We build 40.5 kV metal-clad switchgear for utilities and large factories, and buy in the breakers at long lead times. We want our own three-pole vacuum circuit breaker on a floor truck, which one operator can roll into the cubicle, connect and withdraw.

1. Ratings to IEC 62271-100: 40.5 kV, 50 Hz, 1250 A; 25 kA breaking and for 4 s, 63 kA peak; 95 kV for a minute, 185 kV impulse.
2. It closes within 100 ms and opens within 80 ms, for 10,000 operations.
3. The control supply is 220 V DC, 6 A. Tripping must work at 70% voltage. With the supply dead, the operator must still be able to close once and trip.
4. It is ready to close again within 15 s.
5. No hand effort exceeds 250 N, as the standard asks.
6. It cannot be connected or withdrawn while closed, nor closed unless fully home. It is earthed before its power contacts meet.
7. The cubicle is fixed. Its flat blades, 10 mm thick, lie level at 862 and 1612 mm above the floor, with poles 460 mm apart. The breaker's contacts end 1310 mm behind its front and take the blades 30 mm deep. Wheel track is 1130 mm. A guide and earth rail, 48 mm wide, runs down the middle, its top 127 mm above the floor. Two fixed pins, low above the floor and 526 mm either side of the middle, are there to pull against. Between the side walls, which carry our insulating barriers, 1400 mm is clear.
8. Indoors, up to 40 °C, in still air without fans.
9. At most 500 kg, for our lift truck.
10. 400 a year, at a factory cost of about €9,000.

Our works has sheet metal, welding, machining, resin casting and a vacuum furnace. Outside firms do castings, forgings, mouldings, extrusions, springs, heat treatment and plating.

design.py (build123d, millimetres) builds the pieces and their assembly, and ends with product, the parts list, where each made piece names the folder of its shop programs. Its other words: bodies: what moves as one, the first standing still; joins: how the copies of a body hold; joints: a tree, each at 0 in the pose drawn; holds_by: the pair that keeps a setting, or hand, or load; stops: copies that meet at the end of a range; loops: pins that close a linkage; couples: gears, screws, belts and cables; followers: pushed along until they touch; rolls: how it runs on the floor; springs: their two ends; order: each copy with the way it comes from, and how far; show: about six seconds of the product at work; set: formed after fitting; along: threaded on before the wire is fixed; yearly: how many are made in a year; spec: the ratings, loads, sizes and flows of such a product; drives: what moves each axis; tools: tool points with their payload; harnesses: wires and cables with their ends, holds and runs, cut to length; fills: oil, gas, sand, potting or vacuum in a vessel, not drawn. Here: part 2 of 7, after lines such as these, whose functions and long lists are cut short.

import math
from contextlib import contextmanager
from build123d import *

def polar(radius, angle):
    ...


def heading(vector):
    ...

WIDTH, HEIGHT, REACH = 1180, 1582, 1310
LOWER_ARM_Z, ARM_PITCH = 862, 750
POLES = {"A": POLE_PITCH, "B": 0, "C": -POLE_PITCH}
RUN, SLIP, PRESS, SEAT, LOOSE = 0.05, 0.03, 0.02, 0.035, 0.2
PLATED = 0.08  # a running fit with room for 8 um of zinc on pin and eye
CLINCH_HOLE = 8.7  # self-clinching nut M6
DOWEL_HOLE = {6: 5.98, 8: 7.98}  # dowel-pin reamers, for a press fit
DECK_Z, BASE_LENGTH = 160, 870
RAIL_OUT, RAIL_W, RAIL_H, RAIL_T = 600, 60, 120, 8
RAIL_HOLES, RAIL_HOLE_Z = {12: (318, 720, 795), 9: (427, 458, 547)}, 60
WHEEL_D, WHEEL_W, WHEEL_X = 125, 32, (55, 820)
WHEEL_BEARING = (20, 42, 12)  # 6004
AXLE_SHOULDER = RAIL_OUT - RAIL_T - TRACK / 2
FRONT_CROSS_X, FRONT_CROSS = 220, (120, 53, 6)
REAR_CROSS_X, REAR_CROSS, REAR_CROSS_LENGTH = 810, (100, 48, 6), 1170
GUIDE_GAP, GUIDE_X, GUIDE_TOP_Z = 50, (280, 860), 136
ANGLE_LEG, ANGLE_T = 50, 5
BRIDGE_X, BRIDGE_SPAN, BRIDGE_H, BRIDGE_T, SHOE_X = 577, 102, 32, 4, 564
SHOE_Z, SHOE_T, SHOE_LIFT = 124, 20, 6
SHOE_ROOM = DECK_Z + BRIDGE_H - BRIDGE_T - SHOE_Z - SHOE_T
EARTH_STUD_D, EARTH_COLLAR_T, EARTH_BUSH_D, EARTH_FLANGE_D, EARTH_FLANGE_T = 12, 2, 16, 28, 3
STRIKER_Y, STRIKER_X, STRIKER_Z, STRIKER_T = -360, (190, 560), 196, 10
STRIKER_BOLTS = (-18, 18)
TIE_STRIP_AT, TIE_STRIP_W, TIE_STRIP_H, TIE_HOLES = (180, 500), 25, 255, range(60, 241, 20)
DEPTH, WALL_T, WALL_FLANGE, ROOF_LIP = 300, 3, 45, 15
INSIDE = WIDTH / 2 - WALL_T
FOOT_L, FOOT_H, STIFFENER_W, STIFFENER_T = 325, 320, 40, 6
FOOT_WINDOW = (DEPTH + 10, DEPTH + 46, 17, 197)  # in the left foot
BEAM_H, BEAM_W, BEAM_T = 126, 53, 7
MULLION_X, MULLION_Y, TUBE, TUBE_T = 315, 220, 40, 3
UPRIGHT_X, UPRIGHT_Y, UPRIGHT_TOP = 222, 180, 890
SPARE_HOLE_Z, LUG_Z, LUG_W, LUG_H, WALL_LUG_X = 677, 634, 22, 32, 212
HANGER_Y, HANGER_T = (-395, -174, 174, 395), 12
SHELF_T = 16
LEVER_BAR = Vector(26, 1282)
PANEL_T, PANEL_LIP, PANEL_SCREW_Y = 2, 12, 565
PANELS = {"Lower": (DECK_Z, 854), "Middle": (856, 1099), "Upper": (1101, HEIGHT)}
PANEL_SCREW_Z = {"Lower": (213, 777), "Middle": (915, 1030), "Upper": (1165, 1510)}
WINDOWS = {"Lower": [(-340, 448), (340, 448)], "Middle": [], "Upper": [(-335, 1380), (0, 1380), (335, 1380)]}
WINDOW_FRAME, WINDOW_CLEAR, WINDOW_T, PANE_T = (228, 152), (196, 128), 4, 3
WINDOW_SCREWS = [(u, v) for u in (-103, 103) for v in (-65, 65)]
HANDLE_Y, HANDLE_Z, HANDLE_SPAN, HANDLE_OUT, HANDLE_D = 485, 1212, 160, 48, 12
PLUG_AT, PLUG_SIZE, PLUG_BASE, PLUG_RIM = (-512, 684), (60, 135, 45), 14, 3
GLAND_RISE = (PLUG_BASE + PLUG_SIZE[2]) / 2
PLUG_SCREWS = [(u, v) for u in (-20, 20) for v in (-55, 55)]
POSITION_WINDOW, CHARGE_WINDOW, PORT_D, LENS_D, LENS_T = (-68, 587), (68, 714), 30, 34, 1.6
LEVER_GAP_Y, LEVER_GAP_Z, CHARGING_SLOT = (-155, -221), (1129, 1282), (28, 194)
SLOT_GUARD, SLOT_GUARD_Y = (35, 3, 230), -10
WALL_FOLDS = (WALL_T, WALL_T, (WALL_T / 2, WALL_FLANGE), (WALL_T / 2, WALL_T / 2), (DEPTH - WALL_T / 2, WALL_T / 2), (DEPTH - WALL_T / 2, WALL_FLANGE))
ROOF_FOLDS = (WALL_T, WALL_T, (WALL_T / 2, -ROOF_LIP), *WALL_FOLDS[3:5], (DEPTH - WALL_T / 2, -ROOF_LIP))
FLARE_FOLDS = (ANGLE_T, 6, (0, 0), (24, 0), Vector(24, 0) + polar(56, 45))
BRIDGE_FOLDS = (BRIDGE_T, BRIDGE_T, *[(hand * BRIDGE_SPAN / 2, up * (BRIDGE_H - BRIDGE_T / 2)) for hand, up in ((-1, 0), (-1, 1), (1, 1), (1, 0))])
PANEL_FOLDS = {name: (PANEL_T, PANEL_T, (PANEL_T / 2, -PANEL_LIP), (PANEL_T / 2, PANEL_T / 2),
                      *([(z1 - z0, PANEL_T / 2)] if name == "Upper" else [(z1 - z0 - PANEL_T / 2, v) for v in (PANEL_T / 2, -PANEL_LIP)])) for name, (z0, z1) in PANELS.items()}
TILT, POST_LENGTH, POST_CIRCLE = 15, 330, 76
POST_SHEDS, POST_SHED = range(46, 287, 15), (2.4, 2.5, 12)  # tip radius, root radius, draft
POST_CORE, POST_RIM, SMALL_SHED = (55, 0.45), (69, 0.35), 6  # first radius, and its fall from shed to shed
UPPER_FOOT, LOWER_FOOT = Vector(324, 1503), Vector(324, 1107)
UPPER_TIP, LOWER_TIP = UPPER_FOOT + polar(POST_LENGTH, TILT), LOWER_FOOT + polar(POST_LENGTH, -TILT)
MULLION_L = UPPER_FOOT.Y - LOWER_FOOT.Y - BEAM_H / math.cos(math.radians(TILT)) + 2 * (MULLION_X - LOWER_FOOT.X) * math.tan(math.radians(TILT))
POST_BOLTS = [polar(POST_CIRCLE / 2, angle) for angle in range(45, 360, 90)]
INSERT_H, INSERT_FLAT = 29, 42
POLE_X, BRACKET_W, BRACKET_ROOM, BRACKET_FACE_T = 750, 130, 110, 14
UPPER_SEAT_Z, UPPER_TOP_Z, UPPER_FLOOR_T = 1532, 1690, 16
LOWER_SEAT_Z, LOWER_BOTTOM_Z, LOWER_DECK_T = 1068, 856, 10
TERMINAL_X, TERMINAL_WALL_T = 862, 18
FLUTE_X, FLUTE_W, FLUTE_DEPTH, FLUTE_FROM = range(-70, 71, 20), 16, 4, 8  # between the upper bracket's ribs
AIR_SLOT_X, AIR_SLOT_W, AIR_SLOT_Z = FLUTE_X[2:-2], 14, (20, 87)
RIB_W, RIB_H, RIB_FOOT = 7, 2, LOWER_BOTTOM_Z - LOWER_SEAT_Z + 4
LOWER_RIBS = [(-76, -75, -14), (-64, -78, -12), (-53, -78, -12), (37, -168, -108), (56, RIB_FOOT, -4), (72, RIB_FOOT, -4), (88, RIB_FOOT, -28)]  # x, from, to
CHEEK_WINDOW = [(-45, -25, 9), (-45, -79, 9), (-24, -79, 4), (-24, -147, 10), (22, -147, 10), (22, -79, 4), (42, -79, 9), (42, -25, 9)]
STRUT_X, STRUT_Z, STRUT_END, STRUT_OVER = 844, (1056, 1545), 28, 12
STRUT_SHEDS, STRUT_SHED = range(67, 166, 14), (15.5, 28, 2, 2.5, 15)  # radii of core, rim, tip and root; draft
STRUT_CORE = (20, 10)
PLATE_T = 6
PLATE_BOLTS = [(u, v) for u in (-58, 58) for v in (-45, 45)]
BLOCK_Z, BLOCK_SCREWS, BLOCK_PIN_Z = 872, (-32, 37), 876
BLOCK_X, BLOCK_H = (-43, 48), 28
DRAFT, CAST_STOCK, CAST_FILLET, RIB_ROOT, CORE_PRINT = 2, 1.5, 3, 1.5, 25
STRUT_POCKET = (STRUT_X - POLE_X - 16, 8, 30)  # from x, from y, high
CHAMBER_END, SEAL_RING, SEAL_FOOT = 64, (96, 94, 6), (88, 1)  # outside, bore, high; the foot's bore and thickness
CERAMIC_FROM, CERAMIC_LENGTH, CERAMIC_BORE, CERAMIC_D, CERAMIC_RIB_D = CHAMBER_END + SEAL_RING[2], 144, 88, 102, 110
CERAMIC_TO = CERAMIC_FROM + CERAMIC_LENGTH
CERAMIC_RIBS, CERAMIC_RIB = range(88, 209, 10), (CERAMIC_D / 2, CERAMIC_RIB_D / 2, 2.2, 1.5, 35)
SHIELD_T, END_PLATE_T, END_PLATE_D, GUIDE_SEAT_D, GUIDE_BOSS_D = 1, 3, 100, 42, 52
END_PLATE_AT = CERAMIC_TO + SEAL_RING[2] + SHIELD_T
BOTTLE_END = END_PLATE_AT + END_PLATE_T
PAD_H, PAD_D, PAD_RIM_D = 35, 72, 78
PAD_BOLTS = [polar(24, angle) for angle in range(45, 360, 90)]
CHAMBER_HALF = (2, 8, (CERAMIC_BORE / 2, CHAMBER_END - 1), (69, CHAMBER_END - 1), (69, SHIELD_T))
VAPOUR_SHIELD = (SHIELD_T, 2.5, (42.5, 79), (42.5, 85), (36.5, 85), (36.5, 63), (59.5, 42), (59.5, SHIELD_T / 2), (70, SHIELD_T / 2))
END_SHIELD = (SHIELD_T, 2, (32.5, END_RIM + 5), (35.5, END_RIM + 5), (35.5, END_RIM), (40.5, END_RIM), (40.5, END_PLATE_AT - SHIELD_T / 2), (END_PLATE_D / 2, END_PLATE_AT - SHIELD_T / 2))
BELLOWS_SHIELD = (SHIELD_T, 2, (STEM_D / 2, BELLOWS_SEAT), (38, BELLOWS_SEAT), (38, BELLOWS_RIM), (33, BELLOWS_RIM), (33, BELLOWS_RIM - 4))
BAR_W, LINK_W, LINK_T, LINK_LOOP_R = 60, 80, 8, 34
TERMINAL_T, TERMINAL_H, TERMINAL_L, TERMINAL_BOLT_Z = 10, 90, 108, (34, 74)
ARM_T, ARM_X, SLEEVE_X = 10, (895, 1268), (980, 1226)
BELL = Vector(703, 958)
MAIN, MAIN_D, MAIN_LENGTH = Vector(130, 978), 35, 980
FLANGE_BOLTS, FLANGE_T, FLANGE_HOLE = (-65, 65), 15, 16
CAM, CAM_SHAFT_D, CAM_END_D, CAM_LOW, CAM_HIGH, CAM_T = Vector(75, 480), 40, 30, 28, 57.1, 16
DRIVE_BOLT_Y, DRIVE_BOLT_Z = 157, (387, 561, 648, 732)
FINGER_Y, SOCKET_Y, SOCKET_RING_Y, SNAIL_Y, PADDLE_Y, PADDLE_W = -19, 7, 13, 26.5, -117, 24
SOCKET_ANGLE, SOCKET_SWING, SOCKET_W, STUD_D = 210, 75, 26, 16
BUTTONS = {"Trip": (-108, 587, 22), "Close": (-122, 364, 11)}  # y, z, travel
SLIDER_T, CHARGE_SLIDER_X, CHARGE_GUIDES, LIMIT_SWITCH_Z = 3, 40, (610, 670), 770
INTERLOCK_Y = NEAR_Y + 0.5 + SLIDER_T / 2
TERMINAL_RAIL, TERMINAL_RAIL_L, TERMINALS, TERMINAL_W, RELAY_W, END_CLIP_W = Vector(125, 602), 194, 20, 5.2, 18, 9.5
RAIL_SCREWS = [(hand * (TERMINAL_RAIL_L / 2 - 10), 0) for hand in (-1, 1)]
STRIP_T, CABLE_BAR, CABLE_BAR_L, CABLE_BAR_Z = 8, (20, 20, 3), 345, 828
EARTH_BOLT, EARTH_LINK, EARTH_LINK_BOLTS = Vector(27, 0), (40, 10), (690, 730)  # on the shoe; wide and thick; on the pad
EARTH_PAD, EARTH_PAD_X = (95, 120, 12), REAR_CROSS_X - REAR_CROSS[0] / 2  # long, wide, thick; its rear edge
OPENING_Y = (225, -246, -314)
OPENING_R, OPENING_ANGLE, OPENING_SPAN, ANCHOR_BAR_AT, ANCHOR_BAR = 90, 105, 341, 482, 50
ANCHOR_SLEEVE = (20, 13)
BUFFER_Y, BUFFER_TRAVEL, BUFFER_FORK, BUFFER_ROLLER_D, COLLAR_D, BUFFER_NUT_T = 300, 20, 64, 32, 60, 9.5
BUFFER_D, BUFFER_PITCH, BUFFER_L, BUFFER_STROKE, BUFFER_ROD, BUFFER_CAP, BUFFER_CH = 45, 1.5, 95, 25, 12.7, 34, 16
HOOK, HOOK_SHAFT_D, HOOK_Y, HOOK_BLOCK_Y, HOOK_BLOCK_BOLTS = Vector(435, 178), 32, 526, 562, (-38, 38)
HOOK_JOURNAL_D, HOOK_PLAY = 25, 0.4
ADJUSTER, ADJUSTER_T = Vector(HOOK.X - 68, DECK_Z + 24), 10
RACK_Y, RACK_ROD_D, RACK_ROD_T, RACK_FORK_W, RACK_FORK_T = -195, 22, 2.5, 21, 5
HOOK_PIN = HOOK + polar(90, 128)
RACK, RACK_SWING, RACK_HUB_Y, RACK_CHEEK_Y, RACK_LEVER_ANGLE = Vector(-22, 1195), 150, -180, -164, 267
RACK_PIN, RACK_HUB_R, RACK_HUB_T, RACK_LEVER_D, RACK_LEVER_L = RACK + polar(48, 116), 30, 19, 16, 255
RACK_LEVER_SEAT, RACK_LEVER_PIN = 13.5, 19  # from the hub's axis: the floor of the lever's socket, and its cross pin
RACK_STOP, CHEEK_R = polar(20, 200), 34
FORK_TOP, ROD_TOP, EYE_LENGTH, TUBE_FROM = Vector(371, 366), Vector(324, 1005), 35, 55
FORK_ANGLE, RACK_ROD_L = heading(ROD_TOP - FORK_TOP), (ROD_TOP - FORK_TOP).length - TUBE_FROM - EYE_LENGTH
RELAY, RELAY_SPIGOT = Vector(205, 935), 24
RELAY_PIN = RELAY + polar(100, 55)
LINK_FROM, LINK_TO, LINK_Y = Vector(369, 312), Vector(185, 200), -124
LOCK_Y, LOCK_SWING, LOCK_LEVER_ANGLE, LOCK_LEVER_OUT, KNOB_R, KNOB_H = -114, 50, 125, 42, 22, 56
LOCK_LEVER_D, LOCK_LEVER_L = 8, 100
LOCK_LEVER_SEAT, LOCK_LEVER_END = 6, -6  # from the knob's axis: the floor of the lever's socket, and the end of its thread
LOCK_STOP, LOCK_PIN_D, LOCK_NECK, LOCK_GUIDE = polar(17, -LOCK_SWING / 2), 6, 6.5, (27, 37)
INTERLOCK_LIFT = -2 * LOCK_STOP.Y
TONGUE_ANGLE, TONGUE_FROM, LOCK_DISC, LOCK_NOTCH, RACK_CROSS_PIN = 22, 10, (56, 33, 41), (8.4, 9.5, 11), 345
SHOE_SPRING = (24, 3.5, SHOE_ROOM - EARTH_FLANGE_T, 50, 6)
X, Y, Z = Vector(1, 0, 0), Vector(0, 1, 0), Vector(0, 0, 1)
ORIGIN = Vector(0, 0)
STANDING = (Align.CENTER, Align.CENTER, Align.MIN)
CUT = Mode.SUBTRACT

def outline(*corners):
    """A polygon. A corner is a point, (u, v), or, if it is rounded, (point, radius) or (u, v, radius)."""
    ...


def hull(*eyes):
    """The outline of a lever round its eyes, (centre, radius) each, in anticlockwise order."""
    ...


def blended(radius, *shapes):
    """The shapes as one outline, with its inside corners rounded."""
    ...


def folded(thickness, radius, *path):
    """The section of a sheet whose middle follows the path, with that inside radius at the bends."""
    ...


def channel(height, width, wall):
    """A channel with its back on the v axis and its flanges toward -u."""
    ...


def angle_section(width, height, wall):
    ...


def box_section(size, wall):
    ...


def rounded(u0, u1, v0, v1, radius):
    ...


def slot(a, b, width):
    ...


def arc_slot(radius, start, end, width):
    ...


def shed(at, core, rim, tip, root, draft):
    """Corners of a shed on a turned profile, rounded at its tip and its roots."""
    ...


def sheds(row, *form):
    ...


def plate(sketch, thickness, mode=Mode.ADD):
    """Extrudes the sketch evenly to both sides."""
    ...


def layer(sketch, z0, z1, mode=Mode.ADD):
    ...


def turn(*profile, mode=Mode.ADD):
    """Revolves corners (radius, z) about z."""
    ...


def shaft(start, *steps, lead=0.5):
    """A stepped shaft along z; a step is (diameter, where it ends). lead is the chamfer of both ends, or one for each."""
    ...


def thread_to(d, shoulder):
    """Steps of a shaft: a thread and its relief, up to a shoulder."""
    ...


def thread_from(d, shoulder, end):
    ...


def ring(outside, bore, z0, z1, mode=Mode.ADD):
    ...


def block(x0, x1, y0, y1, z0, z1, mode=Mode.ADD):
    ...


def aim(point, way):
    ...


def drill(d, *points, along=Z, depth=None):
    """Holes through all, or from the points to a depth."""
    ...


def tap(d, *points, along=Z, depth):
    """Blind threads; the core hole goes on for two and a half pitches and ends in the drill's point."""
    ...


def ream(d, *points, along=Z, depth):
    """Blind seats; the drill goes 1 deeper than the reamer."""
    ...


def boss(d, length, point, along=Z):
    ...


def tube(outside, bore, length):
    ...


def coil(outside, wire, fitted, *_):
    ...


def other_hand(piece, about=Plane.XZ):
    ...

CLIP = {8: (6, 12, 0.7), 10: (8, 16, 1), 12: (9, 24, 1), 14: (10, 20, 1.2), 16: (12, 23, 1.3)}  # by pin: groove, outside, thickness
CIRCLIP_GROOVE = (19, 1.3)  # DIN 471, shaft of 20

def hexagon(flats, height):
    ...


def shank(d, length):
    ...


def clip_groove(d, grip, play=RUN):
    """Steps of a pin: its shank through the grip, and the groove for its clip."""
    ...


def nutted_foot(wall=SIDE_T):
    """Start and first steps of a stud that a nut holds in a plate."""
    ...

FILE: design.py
def flanged_stud(wall, seat, end, flange=2 * STUD_D, play=RUN):
    """A hub turns on it from seat to end, between its flange and a clip."""
    with BuildPart() as part:
        shaft(*nutted_foot(wall), (flange, seat - LOOSE), *clip_groove(STUD_D, end, play), (STUD_D - play, end + 4.5), lead=1)
    return part.part


def headed_pin(d, grip, tight=0):
    """A pin with its head under z = 0; tight is the length that is pressed in."""
    with BuildPart() as part:
        shaft(-3, (d + 4, 0), *[(d + PRESS, tight)] * bool(tight), *clip_groove(d, grip, PLATED), (d - PLATED, grip + 3 + CLIP[d][2]))
    return part.part


# ---------------------------------------------------------------- welded frame


def make_right_rail():
    """Origin: the front end of its upper outer edge."""
    with BuildPart() as part:
        extrude(Plane(ORIGIN, x_dir=Y, z_dir=-X) * angle_section(RAIL_W, RAIL_H, RAIL_T), amount=BASE_LENGTH, dir=X)
        drill(16.5, *[(x, 0, WHEEL_D / 2 - DECK_Z) for x in WHEEL_X], along=Y)
        for d, row in RAIL_HOLES.items():
            drill(d, *[(x, 0, RAIL_HOLE_Z - DECK_Z) for x in row], along=Y)
        drill(12, *[(HOOK.X + u, RAIL_OUT - HOOK_BLOCK_Y) for u in HOOK_BLOCK_BOLTS])
    return part.part


def make_left_rail():
    return other_hand(make_right_rail())


def make_front_cross_channel():
    """Both flanges are notched, so that the cubicle's guide and earth rail runs right through."""
    with BuildPart() as part:
        plate(channel(*FRONT_CROSS), 2 * (RAIL_OUT - RAIL_W))
        block(-FRONT_CROSS[1], GUIDE_TOP_Z - DECK_Z, -FRONT_CROSS[0] / 2, FRONT_CROSS[0] / 2, -GUIDE_GAP / 2 - 1, GUIDE_GAP / 2 + 1, CUT)
    return part.part


def make_rear_cross_channel():
    with BuildPart() as part:
        plate(channel(*REAR_CROSS), REAR_CROSS_LENGTH)
        drill(14, *[(0, 0, y) for y in POLES.values()], along=X)
    return part.part


def make_guide_angle():
    with BuildPart() as part:
        plate(angle_section(ANGLE_LEG, ANGLE_LEG, ANGLE_T), GUIDE_X[1] - GUIDE_X[0])
    return part.part


def make_guide_flare():
    with BuildPart() as part:
        plate(folded(*FLARE_FOLDS), ANGLE_LEG)
    return part.part


def make_earth_bridge():
    with BuildPart() as part:
        plate(Plane.XZ * folded(*BRIDGE_FOLDS), 76)
        drill(10.5, (SHOE_X - BRIDGE_X, 0), (26, 0))
        block(0, BRIDGE_SPAN, -23, 23, 0, 12, CUT)  # passes the earth link
    return part.part


def make_earth_pad():
    """Spreads a fault current into both guides and the rear cross channel. Origin: its rear edge on the guides."""
    length, wide, thick = EARTH_PAD
    with BuildPart() as part:
        block(-length, 0, -wide / 2, wide / 2, 0, thick)
        drill(12, *[(x - EARTH_PAD_X, 0) for x in EARTH_LINK_BOLTS])
    return part.part


def make_striker_block():
    with BuildPart() as part:
        block(-30, 30, -12.5, 12.5, 0, STRIKER_Z - DECK_Z)
        drill(8, *[(u, 0) for u in STRIKER_BOLTS])
    return part.part


def make_right_wall():
    """One sheet with its flared foot. Origin: the foot of its front outer edge."""
    with BuildPart() as part:
        layer(folded(*WALL_FOLDS), 0, HEIGHT - WALL_T - DECK_Z)
        for z0, z1 in ((DECK_Z, DECK_Z + FOOT_H + WALL_T), (LOWER_FOOT.Y - 64, LOWER_FOOT.Y + 77), (UPPER_FOOT.Y - 77, HEIGHT)):  # no rear flange at foot and beams
            block(DEPTH - 2.5 * WALL_T, DEPTH, 0, WALL_FLANGE, z0 - DECK_Z, z1 - DECK_Z, CUT)
        extrude(Plane.XZ * outline((DEPTH / 2, 0), (DEPTH + FOOT_L, 0), (DEPTH, FOOT_H), (DEPTH / 2, FOOT_H)), amount=WALL_T, dir=Y)
        drill(CLINCH_HOLE, *[(0, WIDTH / 2 - PANEL_SCREW_Y, z - DECK_Z) for row in PANEL_SCREW_Z.values() for z in row], along=X, depth=WALL_T)
    return part.part


def make_left_wall():
    with BuildPart() as part:
        add(other_hand(make_right_wall()))
        plate(Plane.XZ * rounded(*FOOT_WINDOW, 3), 2 * WALL_T, CUT)
    return part.part


def make_wall_stiffener():
    """Carries the rear flange on down to the rail."""
    with BuildPart() as part:
        block(-STIFFENER_T, 0, -STIFFENER_W / 2, STIFFENER_W / 2, 0, FOOT_H + WALL_T)
    return part.part


def make_roof():
    lip = WIDTH / 2 - WALL_FLANGE - 2
    with BuildPart() as part:
        plate(Plane.XZ * folded(*ROOF_FOLDS), 2 * lip)
        block(3 * WALL_T, DEPTH - 3 * WALL_T, -WIDTH / 2, WIDTH / 2, 0, WALL_T)
        for hand in (-1, 1):
            block(0, DEPTH, hand * (lip + WALL_T), hand * WIDTH / 2, 0, WALL_T)
    return part.part


def make_post_beam():
    with BuildPart() as part:
        plate(channel(BEAM_H, BEAM_W, BEAM_T), 2 * INSIDE)
        drill(14, *[(0, p.X, y + p.Y) for y in POLES.values() for p in POST_BOLTS], along=X)  # post seat 76
    return part.part


def make_mullion():
    """A square tube, mitred to the flanges of both beams."""
    slope, half = math.tan(math.radians(TILT)), MULLION_L / 2
    with BuildPart() as part:
        plate(box_section(TUBE, TUBE_T), 2 * half + TUBE)
        plate(Plane.XZ * outline(*[(u, hand * (half + u * slope)) for u, hand in ((-TUBE, -1), (TUBE, -1), (TUBE, 1), (-TUBE, 1))]), 2 * TUBE, Mode.INTERSECT)
    return part.part


def upright(hole, heights):
    with BuildPart() as part:
        layer(Rot(0, 0, 90) * angle_section(ANGLE_LEG, ANGLE_LEG, ANGLE_T), 0, UPRIGHT_TOP - DECK_Z)
        drill(hole, *[(0, UPRIGHT_Y - DRIVE_BOLT_Y, z - DECK_Z) for z in heights], along=X)
    return part.part


def make_right_upright():
    return upright(11, (*DRIVE_BOLT_Z, SPARE_HOLE_Z))


def make_left_upright():
    """Four M10 studs are screwed in, and plug-welded from behind."""
    return other_hand(upright(10, DRIVE_BOLT_Z))


def make_bearing_hanger():
    """Its tongue is welded into the lower beam; the main shaft enters by the slot. All four are tapped in line once the frame is welded."""
    tongue = [LOWER_FOOT - MAIN + Vector(u, v * (BEAM_H / 2 - BEAM_T)).rotate(Axis.Z, -TILT) for u, v in ((-BEAM_W - 6, -1), (-BEAM_T, -1), (-BEAM_T, 1), (-BEAM_W - 6, 1))]
    foot = UPRIGHT_TOP - MAIN.Y
    with BuildPart() as part:
        plate(outline((-45, foot), (UPRIGHT_X - MAIN.X, foot), *tongue, (-45, -foot, 10)), HANGER_T)
        plate(slot((0, 0), (-60, 0), MAIN_D + 7), HANGER_T, CUT)
        drill(12, *[(0, z) for z in FLANGE_BOLTS])
    return part.part


def make_relay_hanger():
    """The bearing hanger that also carries the racking gear's relay lever."""
    with BuildPart() as part:
        add(make_bearing_hanger())
        drill(12, RELAY - MAIN)
    return part.part


def make_buffer_shelf():
    with BuildPart() as part:
        layer(rounded(-38, 90, HANGER_Y[2] - HANGER_T / 2 - BUFFER_Y, HANGER_Y[3] + HANGER_T / 2 - BUFFER_Y, 5), -SHELF_T, 0)
        drill(BUFFER_D + 0.5, ORIGIN)
    return part.part


def make_anchor_bar():
    with BuildPart() as part:
        plate(box_section(ANCHOR_BAR, TUBE_T), 2 * INSIDE)
        drill(ANCHOR_SLEEVE[0], *[(0, 0, -y) for y in OPENING_Y], along=X)
    return part.part


def make_anchor_sleeve():
    return tube(*ANCHOR_SLEEVE, ANCHOR_BAR)


def make_lever_bar():
    with BuildPart() as part:
        plate(box_section(TUBE, TUBE_T), 2 * INSIDE)
    return part.part


def make_lever_cheek():
    """Carries the racking hub; the curved slot ends its swing."""
    head = LEVER_BAR - RACK - Vector(0, TUBE / 2)
    with BuildPart() as part:
        plate(outline(head + X * 14, head - X * 14, (head.X - 14, 45, 6), (-CHEEK_R, CHEEK_R, 26), (-CHEEK_R, -CHEEK_R, 30), (head.X + 14, -CHEEK_R, 20)), 12)
        drill(16, ORIGIN)
        plate(arc_slot(RACK_STOP.length, heading(RACK_STOP) - RACK_SWING + 1.3, heading(RACK_STOP) - 1.3, 9), 12, CUT)
    return part.part


def make_lock_plate():
    with BuildPart() as part:
        layer(rounded(-38, LOCK_Y - RACK_CHEEK_Y - 6, -38, LEVER_BAR.Y - TUBE / 2 - RACK.Y, 2), -6, 0)
        drill(12, ORIGIN)
        plate(arc_slot(LOCK_STOP.length, heading(LOCK_STOP) + 0.4, heading(LOCK_STOP) + LOCK_SWING - 0.4, LOCK_PIN_D + 0.3), 12, CUT)
        plate(slot(*[(LOCK_Y - INTERLOCK_Y + SLIDER_T, v) for v in (LOCK_GUIDE[0] - 1, LOCK_GUIDE[1] + INTERLOCK_LIFT + 1)], SLIDER_T + 1.4), 12, CUT)  # guides the lock link
    return part.part


def make_cable_lug():
    with BuildPart() as part:
        plate(outline((0, 0), (0, -LUG_H), (LUG_W, 0, 1.5)), WALL_T)
        drill(6, (7, -8))
    return part.part


def make_tie_strip():
    half = TIE_STRIP_W / 2
    with BuildPart() as part:
        plate(outline((-half, 0), (half, 0), (half, TIE_STRIP_H, 3), (-half, TIE_STRIP_H, 3)), WALL_T)
        drill(8, *[(0, z) for z in TIE_HOLES])
    return part.part


def make_rail_strip():
    with BuildPart() as part:
        block(-TERMINAL_RAIL_L / 2, TERMINAL_RAIL_L / 2, -15, 15, 0, STRIP_T)
        drill(5, *RAIL_SCREWS)
    return part.part


# ---------------------------------------------------------------- running gear and earth contact


def make_wheel():
    r, w, seat, deep = WHEEL_D / 2, WHEEL_W / 2, (WHEEL_BEARING[1] - PRESS / 2) / 2, WHEEL_BEARING[2]
    half = [(r, w, 4), (seat + 0.5, w), (seat, w - 0.5), (seat, w - deep), (18.5, w - deep)]  # M7 seats for two 6004
    with BuildPart() as part:
        turn(*half, *[(u, -z, *corner) for u, z, *corner in half[::-1]])
    return part.part


def make_wheel_axle():
    """Origin: the middle of its wheel."""
    w, seat = WHEEL_W / 2, WHEEL_BEARING[0]
    with BuildPart() as part:
        shaft(-w - 4.5, (seat, -w - CIRCLIP_GROOVE[1]), (CIRCLIP_GROOVE[0], -w), (seat, w), (26, AXLE_SHOULDER), (16, AXLE_SHOULDER + 32), lead=(1, 1.5))
    return part.part


def make_wheel_bearing_inner():
    return tube(27, WHEEL_BEARING[0], WHEEL_BEARING[2])


def make_wheel_bearing_outer():
    return tube(WHEEL_BEARING[1], 27.1, WHEEL_BEARING[2])


def make_earth_shoe():
    with BuildPart() as part:
        plate(Plane.XZ * outline((-25, 0), (25, 0), (40, 8), (40, SHOE_T), (-40, SHOE_T), (-40, 8)), GUIDE_GAP - 1)
        drill(10, ORIGIN)
        drill(12, EARTH_BOLT)
    return part.part


def make_earth_bush():
    """Reaches down inside the spring and guides the stud close above the shoe, so that the rail's drag cannot cock it. Origin: under the bridge."""
    with BuildPart() as part:
        shaft(EARTH_COLLAR_T + SHOE_LIFT - SHOE_ROOM, (EARTH_BUSH_D, -EARTH_FLANGE_T), (EARTH_FLANGE_D, 0))
        drill(EARTH_STUD_D, ORIGIN)
    return part.part


def make_earth_stud():
    """Origin: the top of the shoe. Its collar ends the lift."""
    top = SHOE_ROOM + BRIDGE_T
    with BuildPart() as part:
        shaft(0.5 - SHOE_T, *thread_to(10, 0), (EARTH_BUSH_D, EARTH_COLLAR_T), (EARTH_STUD_D - LOOSE / 2, SHOE_ROOM - SHOE_LIFT - 0.5), (10.2, top), *thread_from(8, top, top + 11), lead=1)
    return part.part


def make_shoe_spring():
    return coil(*SHOE_SPRING)


def make_earth_link():
    """A pack of copper foils with pressed palms, which bends as the shoe lifts. Origin: its bolt on top of the shoe."""
    (wide, thick), bolts = EARTH_LINK, [x - SHOE_X - EARTH_BOLT.X for x in EARTH_LINK_BOLTS]
    low, high = thick / 2, DECK_Z - SHOE_Z - SHOE_T - thick / 2
    with BuildPart() as part:
        plate(Plane.XZ * folded(thick, 4 * thick, (-13.5, low), (24, low), (64, high), (bolts[1] + 22, high)), wide)
        drill(13.5, ORIGIN, *[(x, 0) for x in bolts])
    return part.part


def make_position_striker():
    length = STRIKER_X[1] - FRONT_CROSS_X
    with BuildPart() as part:
        plate(Plane.XZ * outline((STRIKER_X[0] - FRONT_CROSS_X, 0), (length - 25, 0), (length, 5), (length, STRIKER_T), (STRIKER_X[0] - FRONT_CROSS_X, STRIKER_T)), 20)
        drill(9, *[(u, 0) for u in STRIKER_BOLTS])
    return part.part


# ---------------------------------------------------------------- racking gear


def make_hook_shaft():
    end, collar = HOOK_BLOCK_Y + 17, HOOK_BLOCK_Y - 18
    with BuildPart() as part:
        shaft(-end, (HOOK_JOURNAL_D - HOOK_PLAY, -collar), (HOOK_SHAFT_D, collar), (HOOK_JOURNAL_D - HOOK_PLAY, end), lead=1)
    return part.part


def make_hook():
    with BuildPart() as part:
        plate(outline((-24, 24, 22), (-24, -25, 30), (2, -85, 32), (-35, -124, 40), (-108, -118, 4), (-110, -130, 6), (-20, -156, 70), (42, -95, 70), (26, 24, 22)), 12)
        drill(HOOK_SHAFT_D + LOOSE, ORIGIN)
    return part.part


def make_hook_lever():
    with BuildPart() as part:
        plate(hull((ORIGIN, 25), (HOOK_PIN - HOOK, 14)), 10)
        drill(HOOK_SHAFT_D + LOOSE, ORIGIN)
        drill(12, HOOK_PIN - HOOK)
    return part.part


def make_hook_block():
    foot = DECK_Z - HOOK.Y
    with BuildPart() as part:
        plate(outline((-55, foot), (78, foot), (78, foot + 8), (50, 20), (-55, 20)), 35)
        drill(HOOK_JOURNAL_D, ORIGIN)
        tap(10, *[(u, foot) for u in HOOK_BLOCK_BOLTS], along=Y, depth=20)
    return part.part


def make_adjuster_lug():
    with BuildPart() as part:
        plate(outline((-15, 0), (15, 0), (15, 38, 4), (-15, 38, 4)), ADJUSTER_T)
        drill(10, (0, ADJUSTER.Y - DECK_Z))
    return part.part


def make_fork_plate():
    top, across = FORK_TOP - HOOK_PIN, polar(15, FORK_ANGLE - 90)
    with BuildPart() as part:
        plate(outline((18, -15, 13), (8, 45, 100), (top + across, 5), (top - across, 5), (-30, 40, 80), (-14, -15, 13)), RACK_FORK_T)
        drill(12, ORIGIN)
        drill(10, LINK_FROM - HOOK_PIN)
    return part.part


def make_fork_stud():
    """Its flat tail is welded between the fork plates."""
    with BuildPart() as part:
        shaft(-30, (20, 6), (12, TUBE_FROM + 25), lead=(0.5, 1.2))
        for hand in (-1, 1):
            block(hand * (RACK_FORK_W / 2 - RACK_FORK_T), hand * 11, -11, 11, -30, 0, CUT)
    return part.part


def make_rod_plug():
    with BuildPart() as part:
        shaft(-6, (RACK_ROD_D, 0), (RACK_ROD_D - 2 * RACK_ROD_T - LOOSE, 20))
        drill(12, ORIGIN)
    return part.part


def make_racking_rod():
    return tube(RACK_ROD_D, RACK_ROD_D - 2 * RACK_ROD_T, RACK_ROD_L)


def make_racking_link():
    with BuildPart() as part:
        plate(slot(ORIGIN, RELAY_PIN - RACK_PIN, 26), 10)
        drill(12, ORIGIN, RELAY_PIN - RACK_PIN)
    return part.part


def make_relay_plate():
    """Turns the link's stroke into the rod's longer one, so that neither is bent."""
    with BuildPart() as part:
        plate(hull((ORIGIN, 20), (ROD_TOP - RELAY, 13), (RELAY_PIN - RELAY, 13)), RACK_FORK_T)
        drill(RELAY_SPIGOT, ORIGIN)
        drill(12, ROD_TOP - RELAY, RELAY_PIN - RELAY)
    return part.part


def make_relay_hub():
    end = RACK_FORK_W / 2
    with BuildPart() as part:
        shaft(-end, (RELAY_SPIGOT - LOOSE, RACK_FORK_T - end), (30, end - RACK_FORK_T), (RELAY_SPIGOT - LOOSE, end))
        drill(STUD_D, ORIGIN)
    return part.part


def make_relay_stud():
    middle = HANGER_Y[1] - HANGER_T / 2 - RACK_Y
    return flanged_stud(HANGER_T, middle - RACK_FORK_W / 2, middle + RACK_FORK_W / 2, play=PLATED)


def make_racking_eye():
    with BuildPart() as part:
        plate(outline((-13, -13, 13), (EYE_LENGTH, -13), (EYE_LENGTH, 13), (-13, 13, 13)), 10)
        drill(12, ORIGIN)
    return part.part


def make_racking_hub():
    with BuildPart() as part:
        plate(hull((ORIGIN, RACK_HUB_R), (RACK_PIN - RACK, 14)), RACK_HUB_T)
        drill(16, ORIGIN)
        drill(10, RACK_PIN - RACK)
        drill(DOWEL_HOLE[8], RACK_STOP)
        drill(6, ORIGIN, along=polar(1, RACK_CROSS_PIN))
        drill(RACK_LEVER_D, polar(RACK_LEVER_SEAT, RACK_LEVER_ANGLE), along=polar(1, RACK_LEVER_ANGLE), depth=RACK_HUB_R)
        drill(5, polar(RACK_LEVER_PIN, RACK_LEVER_ANGLE), along=polar(1, RACK_LEVER_ANGLE - 90))
    return part.part


def lock_notches():
    return [(polar(LOCK_NOTCH[1], -90 - swing), polar(LOCK_DISC[0] / 2 + LOCK_NOTCH[0], -90 - swing)) for swing in (0, RACK_SWING)]


def make_racking_pivot():
    """Pinned to the hub. At either end of the lever's swing, a notch of its head takes the lock's tongue."""
    d, start, end = LOCK_DISC
    with BuildPart() as part:
        shaft(-RACK_HUB_T / 2, (16 - RUN, 22.2), (20, start), (d, end))
        for notch in lock_notches():
            layer(slot(*notch, LOCK_NOTCH[0]), end - LOCK_NOTCH[2], end, CUT)
        drill(6, ORIGIN, along=polar(1, -RACK_CROSS_PIN))
    return part.part


def make_racking_crank_pin():
    with BuildPart() as part:
        shaft(-9, (10 + SEAT, RACK_HUB_T / 2), (12 - PLATED, 20.5), (18, 23.5))
    return part.part


def make_racking_lever():
    """It enters the hub at its full section, and is pinned near its end, where it is hardly bent."""
    with BuildPart() as part:
        shaft(RACK_LEVER_SEAT, (RACK_LEVER_D - SLIP, RACK_HUB_R + 1), (RACK_LEVER_D, RACK_LEVER_L), *thread_from(12, RACK_LEVER_L, RACK_LEVER_L + 18), lead=(0.5, 1.2))
        drill(5, Z * RACK_LEVER_PIN, along=Y)
    return part.part


def make_ball_knob():
    with BuildPart() as part:
        with Locations((0, 0, 17)):
            Sphere(20)
        block(-20, 20, -20, 20, -5, 0, CUT)
        drill(12, ORIGIN, depth=22)
    return part.part


def make_lock_knob():
    """Its stop pin lifts the lock link, which only an open breaker lets rise; the tongue frees the lever at 32 degrees. Origin: on the lock plate."""
    tongue, out = LEVER_BAR.X - 14 - RACK.X, polar(1, LOCK_LEVER_ANGLE)
    mouth = out * KNOB_R + Z * LOCK_LEVER_OUT
    with BuildPart() as part:
        turn((0, 0), (KNOB_R, 0), (KNOB_R, KNOB_H, 8), (0, KNOB_H))
        shaft(-21, *thread_to(10, -LOCK_NECK), (12 - RUN, 1), lead=1)
        drill(DOWEL_HOLE[LOCK_PIN_D], LOCK_STOP, depth=12)
        drill(DOWEL_HOLE[8], polar(TONGUE_FROM, TONGUE_ANGLE) + Z * tongue, along=polar(1, TONGUE_ANGLE), depth=20)
        drill(LOCK_LEVER_D, mouth, along=-out, depth=KNOB_R - LOCK_LEVER_SEAT)
        tap(6, mouth, along=-out, depth=KNOB_R - LOCK_LEVER_END + 2)
    return part.part


def make_lock_lever():
    """Its full shank bears in the knob's socket; the thread beyond only holds it in."""
    with BuildPart() as part:
        shaft(LOCK_LEVER_END, *thread_to(6, LOCK_LEVER_SEAT), (LOCK_LEVER_D - SLIP, KNOB_R + 1), (LOCK_LEVER_D, LOCK_LEVER_L), lead=0.7)
    return part.part


def make_interlock_stud():
    """Origin: the inner face of the fork."""
    reach = LINK_Y - RACK_Y - RACK_FORK_W / 2
    with BuildPart() as part:
        shaft(-RACK_FORK_W, (10 + PRESS, 0), (14, reach - 2), (8 - PLATED, reach + 1.7), (6, reach + 2.45), (8 - PLATED, reach + 5))
    return part.part


def make_interlock_link():
    with BuildPart() as part:
        plate(slot(ORIGIN, LINK_TO - LINK_FROM, 14), 3)
        drill(8, ORIGIN, LINK_TO - LINK_FROM)
    return part.part


# ---------------------------------------------------------------- front: u runs to the operator's right, z toward him


def window_opening():
    w, h = WINDOW_CLEAR[0] / 2, WINDOW_CLEAR[1] / 2
    return outline((-w, 14 - h, 14), (0, -h - 9, 330), (w, 14 - h, 14), (w, h - 14, 14), (0, h + 9, 330), (-w, h - 14, 14))


def panel(name):
    """A front panel with its windows; origin at the middle of its lower edge."""
    z0, z1 = PANELS[name]
    high, lip = z1 - z0, RAIL_OUT - RAIL_W - 2
    with BuildPart() as part:
        plate(Plane.YZ * folded(*PANEL_FOLDS[name]), 2 * lip)
        block(-WIDTH / 2, WIDTH / 2, 3 * PANEL_T, high - 3 * PANEL_T * (name != "Upper"), 0, PANEL_T)
        for hand in (-1, 1):
            block(hand * (lip + PANEL_T), hand * WIDTH / 2, 0, high, 0, PANEL_T)
        drill(7, *[(hand * PANEL_SCREW_Y, z - z0) for hand in (-1, 1) for z in PANEL_SCREW_Z[name]])
        for y, z in WINDOWS[name]:
            layer(Pos(-y, z - z0) * window_opening(), 0, PANEL_T, CUT)
            drill(4.5, *[(u - y, v + z - z0) for u, v in WINDOW_SCREWS])
    return part.part


def make_upper_panel():
    z0 = PANELS["Upper"][0]
    with BuildPart() as part:
        add(panel("Upper"))
        layer(rounded(*(-y for y in LEVER_GAP_Y), *(z - z0 for z in LEVER_GAP_Z), 3), 0, PANEL_T, CUT)  # racking lever
        layer(slot((-LOCK_Y, RACK.Y - z0), (-RACK_HUB_Y, RACK.Y - z0), 60), 0, PANEL_T, CUT)
        drill(6.6, *[(u * HANDLE_Y, HANDLE_Z + v * HANDLE_SPAN / 2 - z0) for u in (-1, 1) for v in (-1, 1)])
    return part.part


def make_middle_panel():
    return panel("Middle")


def make_lower_panel():
    z0 = PANELS["Lower"][0]
    socket = Vector(-PLUG_AT[0], PLUG_AT[1] - z0)
    with BuildPart() as part:
        add(panel("Lower"))
        layer(slot(*[(-SOCKET_Y, CAM.Y + up * CHARGING_SLOT[1] / 2 - z0) for up in (-1, 1)], CHARGING_SLOT[0]), 0, PANEL_T, CUT)  # charging bar
        drill(PORT_D, *[(-y, z - z0) for y, z, *_ in (*BUTTONS.values(), POSITION_WINDOW, CHARGE_WINDOW)])
        layer(Pos(socket) * socket_outline(2), 0, PANEL_T, CUT)  # the panel comes off over the socket
    return part.part


def make_slot_guard():
    """A rib beside the charging slot, which keeps fingers out of the stop finger's path."""
    with BuildPart() as part:
        Box(*SLOT_GUARD, align=(Align.MIN, Align.CENTER, Align.CENTER))
    return part.part


def make_socket_plate():
    """Welded behind the wall's front flange, so that the socket and its wires stay on the frame."""
    w, h = PLUG_SIZE[0] / 2 + 10, PLUG_SIZE[1] / 2 + 10
    with BuildPart() as part:
        layer(rounded(-w, INSIDE + PLUG_AT[0] - 5, -h, h, 5), -WALL_T, 0)
        layer(rounded(-15, 15, -42, 42, 5), -WALL_T, 0, CUT)
        drill(5.5, *PLUG_SCREWS)
    return part.part


def window_blank(thickness):
    w, h = WINDOW_FRAME[0] / 2, WINDOW_FRAME[1] / 2
    layer(rounded(-w, w, -h, h, 12), 0, thickness)
    drill(4.5, *WINDOW_SCREWS)


def make_window_frame():
    with BuildPart() as part:
        window_blank(WINDOW_T)
        layer(window_opening(), 0, WINDOW_T, CUT)
    return part.part


def make_window_pane():
    with BuildPart() as part:
        window_blank(PANE_T)
    return part.part


def make_window_plug():
    """Snaps into the panel, and keeps fingers from the flag behind it. Origin: the panel's face."""
    r, end = PORT_D / 2, -PANEL_T - 2.5
    with BuildPart() as part:
        turn((0, 0), (r - 1, 0), (r - 1, end), (r - 0.3, end), (r + 0.35, -PANEL_T - 0.5), (r + 0.35, -PANEL_T), (r - 0.1, -PANEL_T), (r - 0.1, 0), (LENS_D / 2, 0), (LENS_D / 2, LENS_T, 1), (0, LENS_T))
    return part.part


def make_handle():
    half = HANDLE_SPAN / 2
    with BuildPart() as part:
        with BuildLine(Plane.YZ):
            FilletPolyline((-half, 0), (-half, HANDLE_OUT), (half, HANDLE_OUT), (half, 0), radius=1.5 * HANDLE_D)
        with BuildSketch(Plane((0, -half, 0))):
            Circle(HANDLE_D / 2)
        sweep()
        drill(6, (0, -half), (0, half), depth=15)
    return part.part


def socket_outline(gap=0):
    w, h = PLUG_SIZE[0] / 2 + PLUG_RIM + gap, PLUG_SIZE[1] / 2 + PLUG_RIM + gap
    return blended(1, rounded(-w, w, -h, h, 8 + gap), slot(ORIGIN, (-PLUG_SIZE[0] / 2 - 8, 0), 18 + 2 * gap))


def make_control_socket():
    with BuildPart() as part:
        layer(socket_outline(), 0, PLUG_BASE)
        layer(slot((-PLUG_SIZE[0] / 2, 0), (-PLUG_SIZE[0] / 2 - 8, 0), 18), 0, PLUG_SIZE[2] - 10)  # the hood's catch
        block(-PLUG_SIZE[0] / 2, 0, -10, 10, PLUG_BASE, PLUG_SIZE[2], CUT)
        layer(rounded(-15, 15, -40, 40, 4), 0, 6, CUT)  # the insert's terminals
        drill(5, *PLUG_SCREWS, depth=10)
    return part.part

def make_control_plug():
    w, h, deep = PLUG_SIZE[0] / 2, PLUG_SIZE[1] / 2, PLUG_SIZE[2]
    with BuildPart() as part:
        layer(rounded(-w, w, -h, h, 8), PLUG_BASE, deep)
        fillet(part.edges().group_by(Axis.Z)[-1], 2)
        drill(25, (0, h, GLAND_RISE), along=-Y, depth=12)
    return part.part


def make_socket_gland():
    with BuildPart() as part:
        hexagon(30, 8)
        shank(25, 10)
        turn((0, 8), (13, 8), (13, 16), (18, 16), (18, 36), (23, 36), (23, 60, 6), (0, 60))
        drill(8, *[polar(25, angle) + Z * 36 for angle in range(0, 360, 45)], depth=24)  # the cap nut's grip
        drill(16, ORIGIN)
    return part.part


# ---------------------------------------------------------------- insulators and brackets


def post_insert_body():
    with BuildPart() as part:
        turn((0, 0), (45.5, 0), (45.5, 12), (47, 16), (47, INSERT_H, 9), (0, INSERT_H))  # the wider head anchors it
        for hand in (-1, 1):  # flats keep it from turning in the resin
            block(hand * INSERT_FLAT, hand * 50, -25, 25, 0, 12, CUT)
    return part.part


def make_post_insert():
    with BuildPart() as part:
        add(post_insert_body())
        tap(12, *POST_BOLTS, depth=21)  # post insulator 76
    return part.part


def make_post_insulator():
    """Large and small sheds in turn, tapering toward the live end."""
    row = [corner for k, z in enumerate(POST_SHEDS) for corner in shed(z, POST_CORE[0] - k * POST_CORE[1], POST_RIM[0] - k * POST_RIM[1] - k % 2 * SMALL_SHED, *POST_SHED)]
    with BuildPart() as part:
        turn((0, 0), (65, 0, 3), (65, 37, 4), (row[0][0], 37.5, 1.2), *row, (row[-1][0], 294.5, 1.2), (58, 295, 4), (58, POST_LENGTH, 3), (0, POST_LENGTH))
        with Locations(Pos(), Pos(0, 0, POST_LENGTH) * Rot(180, 0, 0)):
            add(post_insert_body(), mode=CUT)
    return part.part


def on_post(tip, angle, seat_z):
    """Gives points of a bracket by their distance along a post from its tip, and either across it or by their height."""
    def point(along, across=0, z=None):
        axis = tip - Vector(POLE_X, seat_z) + polar(along, angle)
        return axis + polar(across if z is None else (z - axis.Y) / math.cos(math.radians(angle)), angle + 90)
    return point


on_upper, on_lower = on_post(UPPER_TIP, TILT, UPPER_SEAT_Z), on_post(LOWER_TIP, -TILT, LOWER_SEAT_Z)


def drafted_body(*corners):
    """Has that outline at both cheeks, and grows by the draft toward the parting between them."""
    widest = offset(outline(*corners), BRACKET_W / 2 * math.tan(math.radians(DRAFT)), kind=Kind.INTERSECTION, mode=Mode.PRIVATE)
    extrude(Plane.XZ * widest, amount=BRACKET_W / 2, both=True, taper=DRAFT)


def on_cheeks(sketch, amount, taper, floor=0):
    """Stands out of both cheeks, or is sunk into them if the amount is negative."""
    shape = Solid.extrude_taper(sketch.face() if sketch.face().normal_at().Z > 0 else -sketch.face(), Z * abs(amount), taper)
    shape = shape.fillet(floor, shape.faces().sort_by(Axis.Z)[-1].edges()) if floor else shape
    shape = Plane.XZ.offset(BRACKET_W / 2) * (shape if amount > 0 else shape.mirror(Plane.XY))
    add([shape, shape.mirror(Plane.XZ)], mode=Mode.ADD if amount > 0 else CUT)


def cored_room(*corners):
    with BuildPart() as part:
        plate(Plane.XZ * outline(*corners), BRACKET_ROOM)
        fillet(part.faces().filter_by(Axis.Y).edges(), CAST_FILLET)
    return part.part


def post_seat(at, angle):
    way = polar(1, angle)
    plate(Plane.XZ * outline(at(0, -100), at(0, 100), at(-10, 100), at(-10, -100)), BRACKET_W, CUT)
    drill(14, *[(at(-1, p.X).X, p.Y, at(-1, p.X).Y) for p in POST_BOLTS], along=(way.X, 0, way.Y), depth=BRACKET_FACE_T + 2)  # post seat 76


def upper_body():
    """As the die forms it, with stock on the faces for post, interrupter and terminal."""
    top, back = UPPER_TOP_Z - UPPER_SEAT_Z, TERMINAL_X - POLE_X + CAST_STOCK
    with BuildPart() as part:
        drafted_body((on_upper(-CAST_STOCK, z=-CAST_STOCK), 20), (back, -CAST_STOCK, 3), (back, top, 4), (-94, top, 3), (on_upper(-CAST_STOCK, 38), 8))
        for x in FLUTE_X:
            on_cheeks(rounded(x - FLUTE_W / 2, x + FLUTE_W / 2, FLUTE_FROM, top + 10, 3), -FLUTE_DEPTH, 10, floor=RIB_ROOT)
            if x in AIR_SLOT_X:
                on_cheeks(rounded(x - AIR_SLOT_W / 2, x + AIR_SLOT_W / 2, *AIR_SLOT_Z, 2), (BRACKET_ROOM - BRACKET_W) / 2, 3)
    return part.part


def upper_room():
    """The sand core, with its print."""
    top, wall = UPPER_TOP_Z - UPPER_SEAT_Z, TERMINAL_X - POLE_X - TERMINAL_WALL_T
    return cored_room((on_upper(BRACKET_FACE_T, z=UPPER_FLOOR_T), 3.5), (wall, UPPER_FLOOR_T, 6), (wall, top + CORE_PRINT, 4), (-84, top + CORE_PRINT, 4), (-84, top, 4), (on_upper(BRACKET_FACE_T, 44), 8))


def make_upper_bracket():
    """An open, ribbed box. Origin: the interrupter's seat."""
    top, back, half = UPPER_TOP_Z - UPPER_SEAT_Z, TERMINAL_X - POLE_X, BRACKET_W / 2
    terminal, (x, y, high) = LOWER_ARM_Z + ARM_PITCH - ARM_T / 2 - TERMINAL_T - UPPER_SEAT_Z, STRUT_POCKET
    with BuildPart() as part:
        add(upper_body())
        add(upper_room(), mode=CUT)
        block(-back, back + 10, -half, half, -10, 0, CUT)
        block(back, back + 10, -half, half, 0, top + 10, CUT)
        post_seat(on_upper, TILT)
        for hand in (-1, 1):
            layer(rounded(x, back + 10, *sorted((hand * y, hand * BRACKET_ROOM / 2)), 5), 0, high, CUT)
            drill(11, (STRUT_X - POLE_X, hand * half, STRUT_Z[1] - UPPER_SEAT_Z), along=Y * -hand, depth=12)
        drill(13.5, *PAD_BOLTS, depth=UPPER_FLOOR_T)
        drill(12, *[(back, 0, terminal + z) for z in TERMINAL_BOLT_Z], along=-X, depth=TERMINAL_WALL_T)
    return part.part


def lower_body():
    """As the die forms it, with stock on the faces for post, guide plate and terminal."""
    foot, back = LOWER_BOTTOM_Z - LOWER_SEAT_Z, TERMINAL_X - LINK_T - POLE_X + CAST_STOCK
    with BuildPart() as part:
        drafted_body((on_lower(-CAST_STOCK, z=CAST_STOCK), 20), (on_lower(-CAST_STOCK, -56), 10), (-116, -142, 12), (-46, -190, 5), (-46, foot, 2), (back, foot, 4), (back, CAST_STOCK, 3))
        on_cheeks(outline(*CHEEK_WINDOW), (BRACKET_ROOM - BRACKET_W) / 2, 3)
        for x, z0, z1 in LOWER_RIBS:
            on_cheeks(rounded(x - RIB_W / 2, x + RIB_W / 2, z0, z1, 0), RIB_H, 35)
        roots = [wire for face in part.faces().filter_by(Axis.Y) for wire in face.inner_wires() if len(wire.edges()) == 4]
        fillet([edge for wire in roots for edge in wire.edges()], RIB_ROOT)
    return part.part


def lower_room():
    """The sand core, with its prints; it leaves stock where the guide block fits."""
    foot, back, deck_end = LOWER_BOTTOM_Z - LOWER_SEAT_Z - CORE_PRINT, TERMINAL_X - LINK_T - POLE_X, STRUT_X - POLE_X - 18
    wall, out = back - TERMINAL_WALL_T, back + CORE_PRINT
    with BuildPart() as part:
        add(cored_room((on_lower(BRACKET_FACE_T, z=-LOWER_DECK_T), 3.1), (on_lower(BRACKET_FACE_T, -58), 3), (on_lower(-CORE_PRINT, -58), 4), (-150, foot, 4), (wall, foot, 4), (wall, -130, 3),
                       (out, -130, 4), (out, CORE_PRINT, 4), (deck_end, CORE_PRINT, 4), (deck_end, -LOWER_DECK_T, 3)))
        boss(64, CORE_PRINT + LOWER_DECK_T, (0, 0, -LOWER_DECK_T))
        for hand in (-1, 1):
            block(BLOCK_X[0] + 2, BLOCK_X[1], hand * (BRACKET_ROOM / 2 - 1), hand * BRACKET_ROOM / 2, *(BLOCK_Z - LOWER_SEAT_Z + up * BLOCK_H / 2 for up in (-1, 1)), CUT)
    return part.part


def make_lower_bracket():
    """Two cheeks under a deck, open below and behind. Origin: the middle of the deck's top."""
    origin = Vector(POLE_X, LOWER_SEAT_Z)
    foot, back, half, room = LOWER_BOTTOM_Z - LOWER_SEAT_Z, TERMINAL_X - LINK_T - POLE_X, BRACKET_W / 2, BRACKET_ROOM / 2
    terminal = LOWER_ARM_Z - ARM_T / 2 - TERMINAL_T - LOWER_SEAT_Z
    with BuildPart() as part:
        add(lower_body())
        add(lower_room(), mode=CUT)
        block(-back, back + 10, -half, half, 0, 10, CUT)
        block(back, back + 10, -half, half, foot - 10, 0, CUT)
        block(*BLOCK_X, -room, room, foot, BLOCK_Z + BLOCK_H / 2 - origin.Y, CUT)
        post_seat(on_lower, -TILT)
        for hand in (-1, 1):
            for x in BLOCK_SCREWS:
                with Locations(aim((x, hand * half, BLOCK_Z - origin.Y), Y * -hand)):
                    Cone(9, 4.5, 4.5, align=STANDING, mode=CUT)
                    Cylinder(4.5, half - room, align=STANDING, mode=CUT)
        drill(12, (BELL.X - origin.X, 0, BELL.Y - origin.Y), along=Y)
        drill(11, (STRUT_X - origin.X, 0, STRUT_Z[0] - origin.Y), along=Y)
        drill(8, (0, 0, BLOCK_PIN_Z - origin.Y), along=Y)
        drill(8, *PLATE_BOLTS, along=-Z, depth=LOWER_DECK_T)
        drill(12, *[(back, 0, terminal + z) for z in TERMINAL_BOLT_Z], along=-X, depth=TERMINAL_WALL_T)
    return part.part


def make_strut_core():
    """Glass fibre; it bears the contact force from bolt to bolt."""
    span, (w, t) = STRUT_Z[1] - STRUT_Z[0], STRUT_CORE
    with BuildPart() as part:
        block(-w / 2, w / 2, -t / 2, t / 2, -STRUT_OVER, span + STRUT_OVER)
        drill(11, ORIGIN, (0, 0, span), along=Y)
    return part.part


def make_strut():
    """Origin: its lower bolt."""
    span, w = STRUT_Z[1] - STRUT_Z[0], STRUT_END / 2
    row = sheds([*STRUT_SHEDS, *[span - z for z in STRUT_SHEDS[::-1]]], *STRUT_SHED)
    with BuildPart() as part:
        turn((0, row[0][1]), *row, (0, row[-1][1]))
        layer(rounded(-w, w, -w, w, 3), -STRUT_OVER, STRUT_SHEDS[0])
        layer(rounded(-w, w, -w, w, 3), span - STRUT_SHEDS[0], span + STRUT_OVER)
        drill(11, ORIGIN, (0, 0, span), along=Y)
        add(make_strut_core(), mode=CUT)
    return part.part


def make_guide_plate():
    with BuildPart() as part:
        layer(rounded(-69, 69, -60, 60, 5), 0, PLATE_T)
        drill(GUIDE_BOSS_D + LOOSE, ORIGIN)
        drill(9, *PLATE_BOLTS)
    return part.part


def make_guide_block():
    room = BRACKET_ROOM / 2
    with BuildPart() as part:
        block(*BLOCK_X, -room, room, -BLOCK_H / 2, BLOCK_H / 2)
        drill(14, ORIGIN)
        for hand in (-1, 1):
            tap(8, *[(x, hand * room, 0) for x in BLOCK_SCREWS], along=Y * -hand, depth=18)
            ream(8, (0, hand * room, BLOCK_PIN_Z - BLOCK_Z), along=Y * -hand, depth=16)
    return part.part


def make_connector_bush():
    return tube(14 + SEAT, 12, 25)


# ---------------------------------------------------------------- interrupter: z runs from its middle toward either end


def make_ceramic():
    r = CERAMIC_D / 2
    with BuildPart() as part:
        turn((CERAMIC_BORE / 2, CERAMIC_FROM), (r, CERAMIC_FROM), *sheds(CERAMIC_RIBS, *CERAMIC_RIB), (r, CERAMIC_TO), (CERAMIC_BORE / 2, CERAMIC_TO))
    return part.part


def make_seal_ring():
    """Brazed on edge to the ceramic, with which it shrinks; its thin wall gives to the stainless flange under its foot."""
    outside, inside, high = SEAL_RING
    with BuildPart() as part:
        ring(outside, inside, 0, high)
        ring(outside, SEAL_FOOT[0], 0, SEAL_FOOT[1])
    return part.part


def spun(thickness, radius, *path):
    with BuildPart() as part:
        revolve(Plane.XZ * folded(thickness, radius, *path), Axis.Z)
    return part.part


def make_chamber_half():
    return spun(*CHAMBER_HALF)


def make_vapour_shield():
    return spun(*VAPOUR_SHIELD)


def make_end_shield():
    return spun(*END_SHIELD)


def make_bellows_shield():
    return spun(*BELLOWS_SHIELD)


def end_plate(bore):
    with BuildPart() as part:
        ring(END_PLATE_D, bore, END_PLATE_AT, BOTTLE_END)
    return part.part


def make_fixed_end_plate():
    return end_plate(PAD_D)


def make_moving_end_plate():
    return end_plate(GUIDE_SEAT_D)
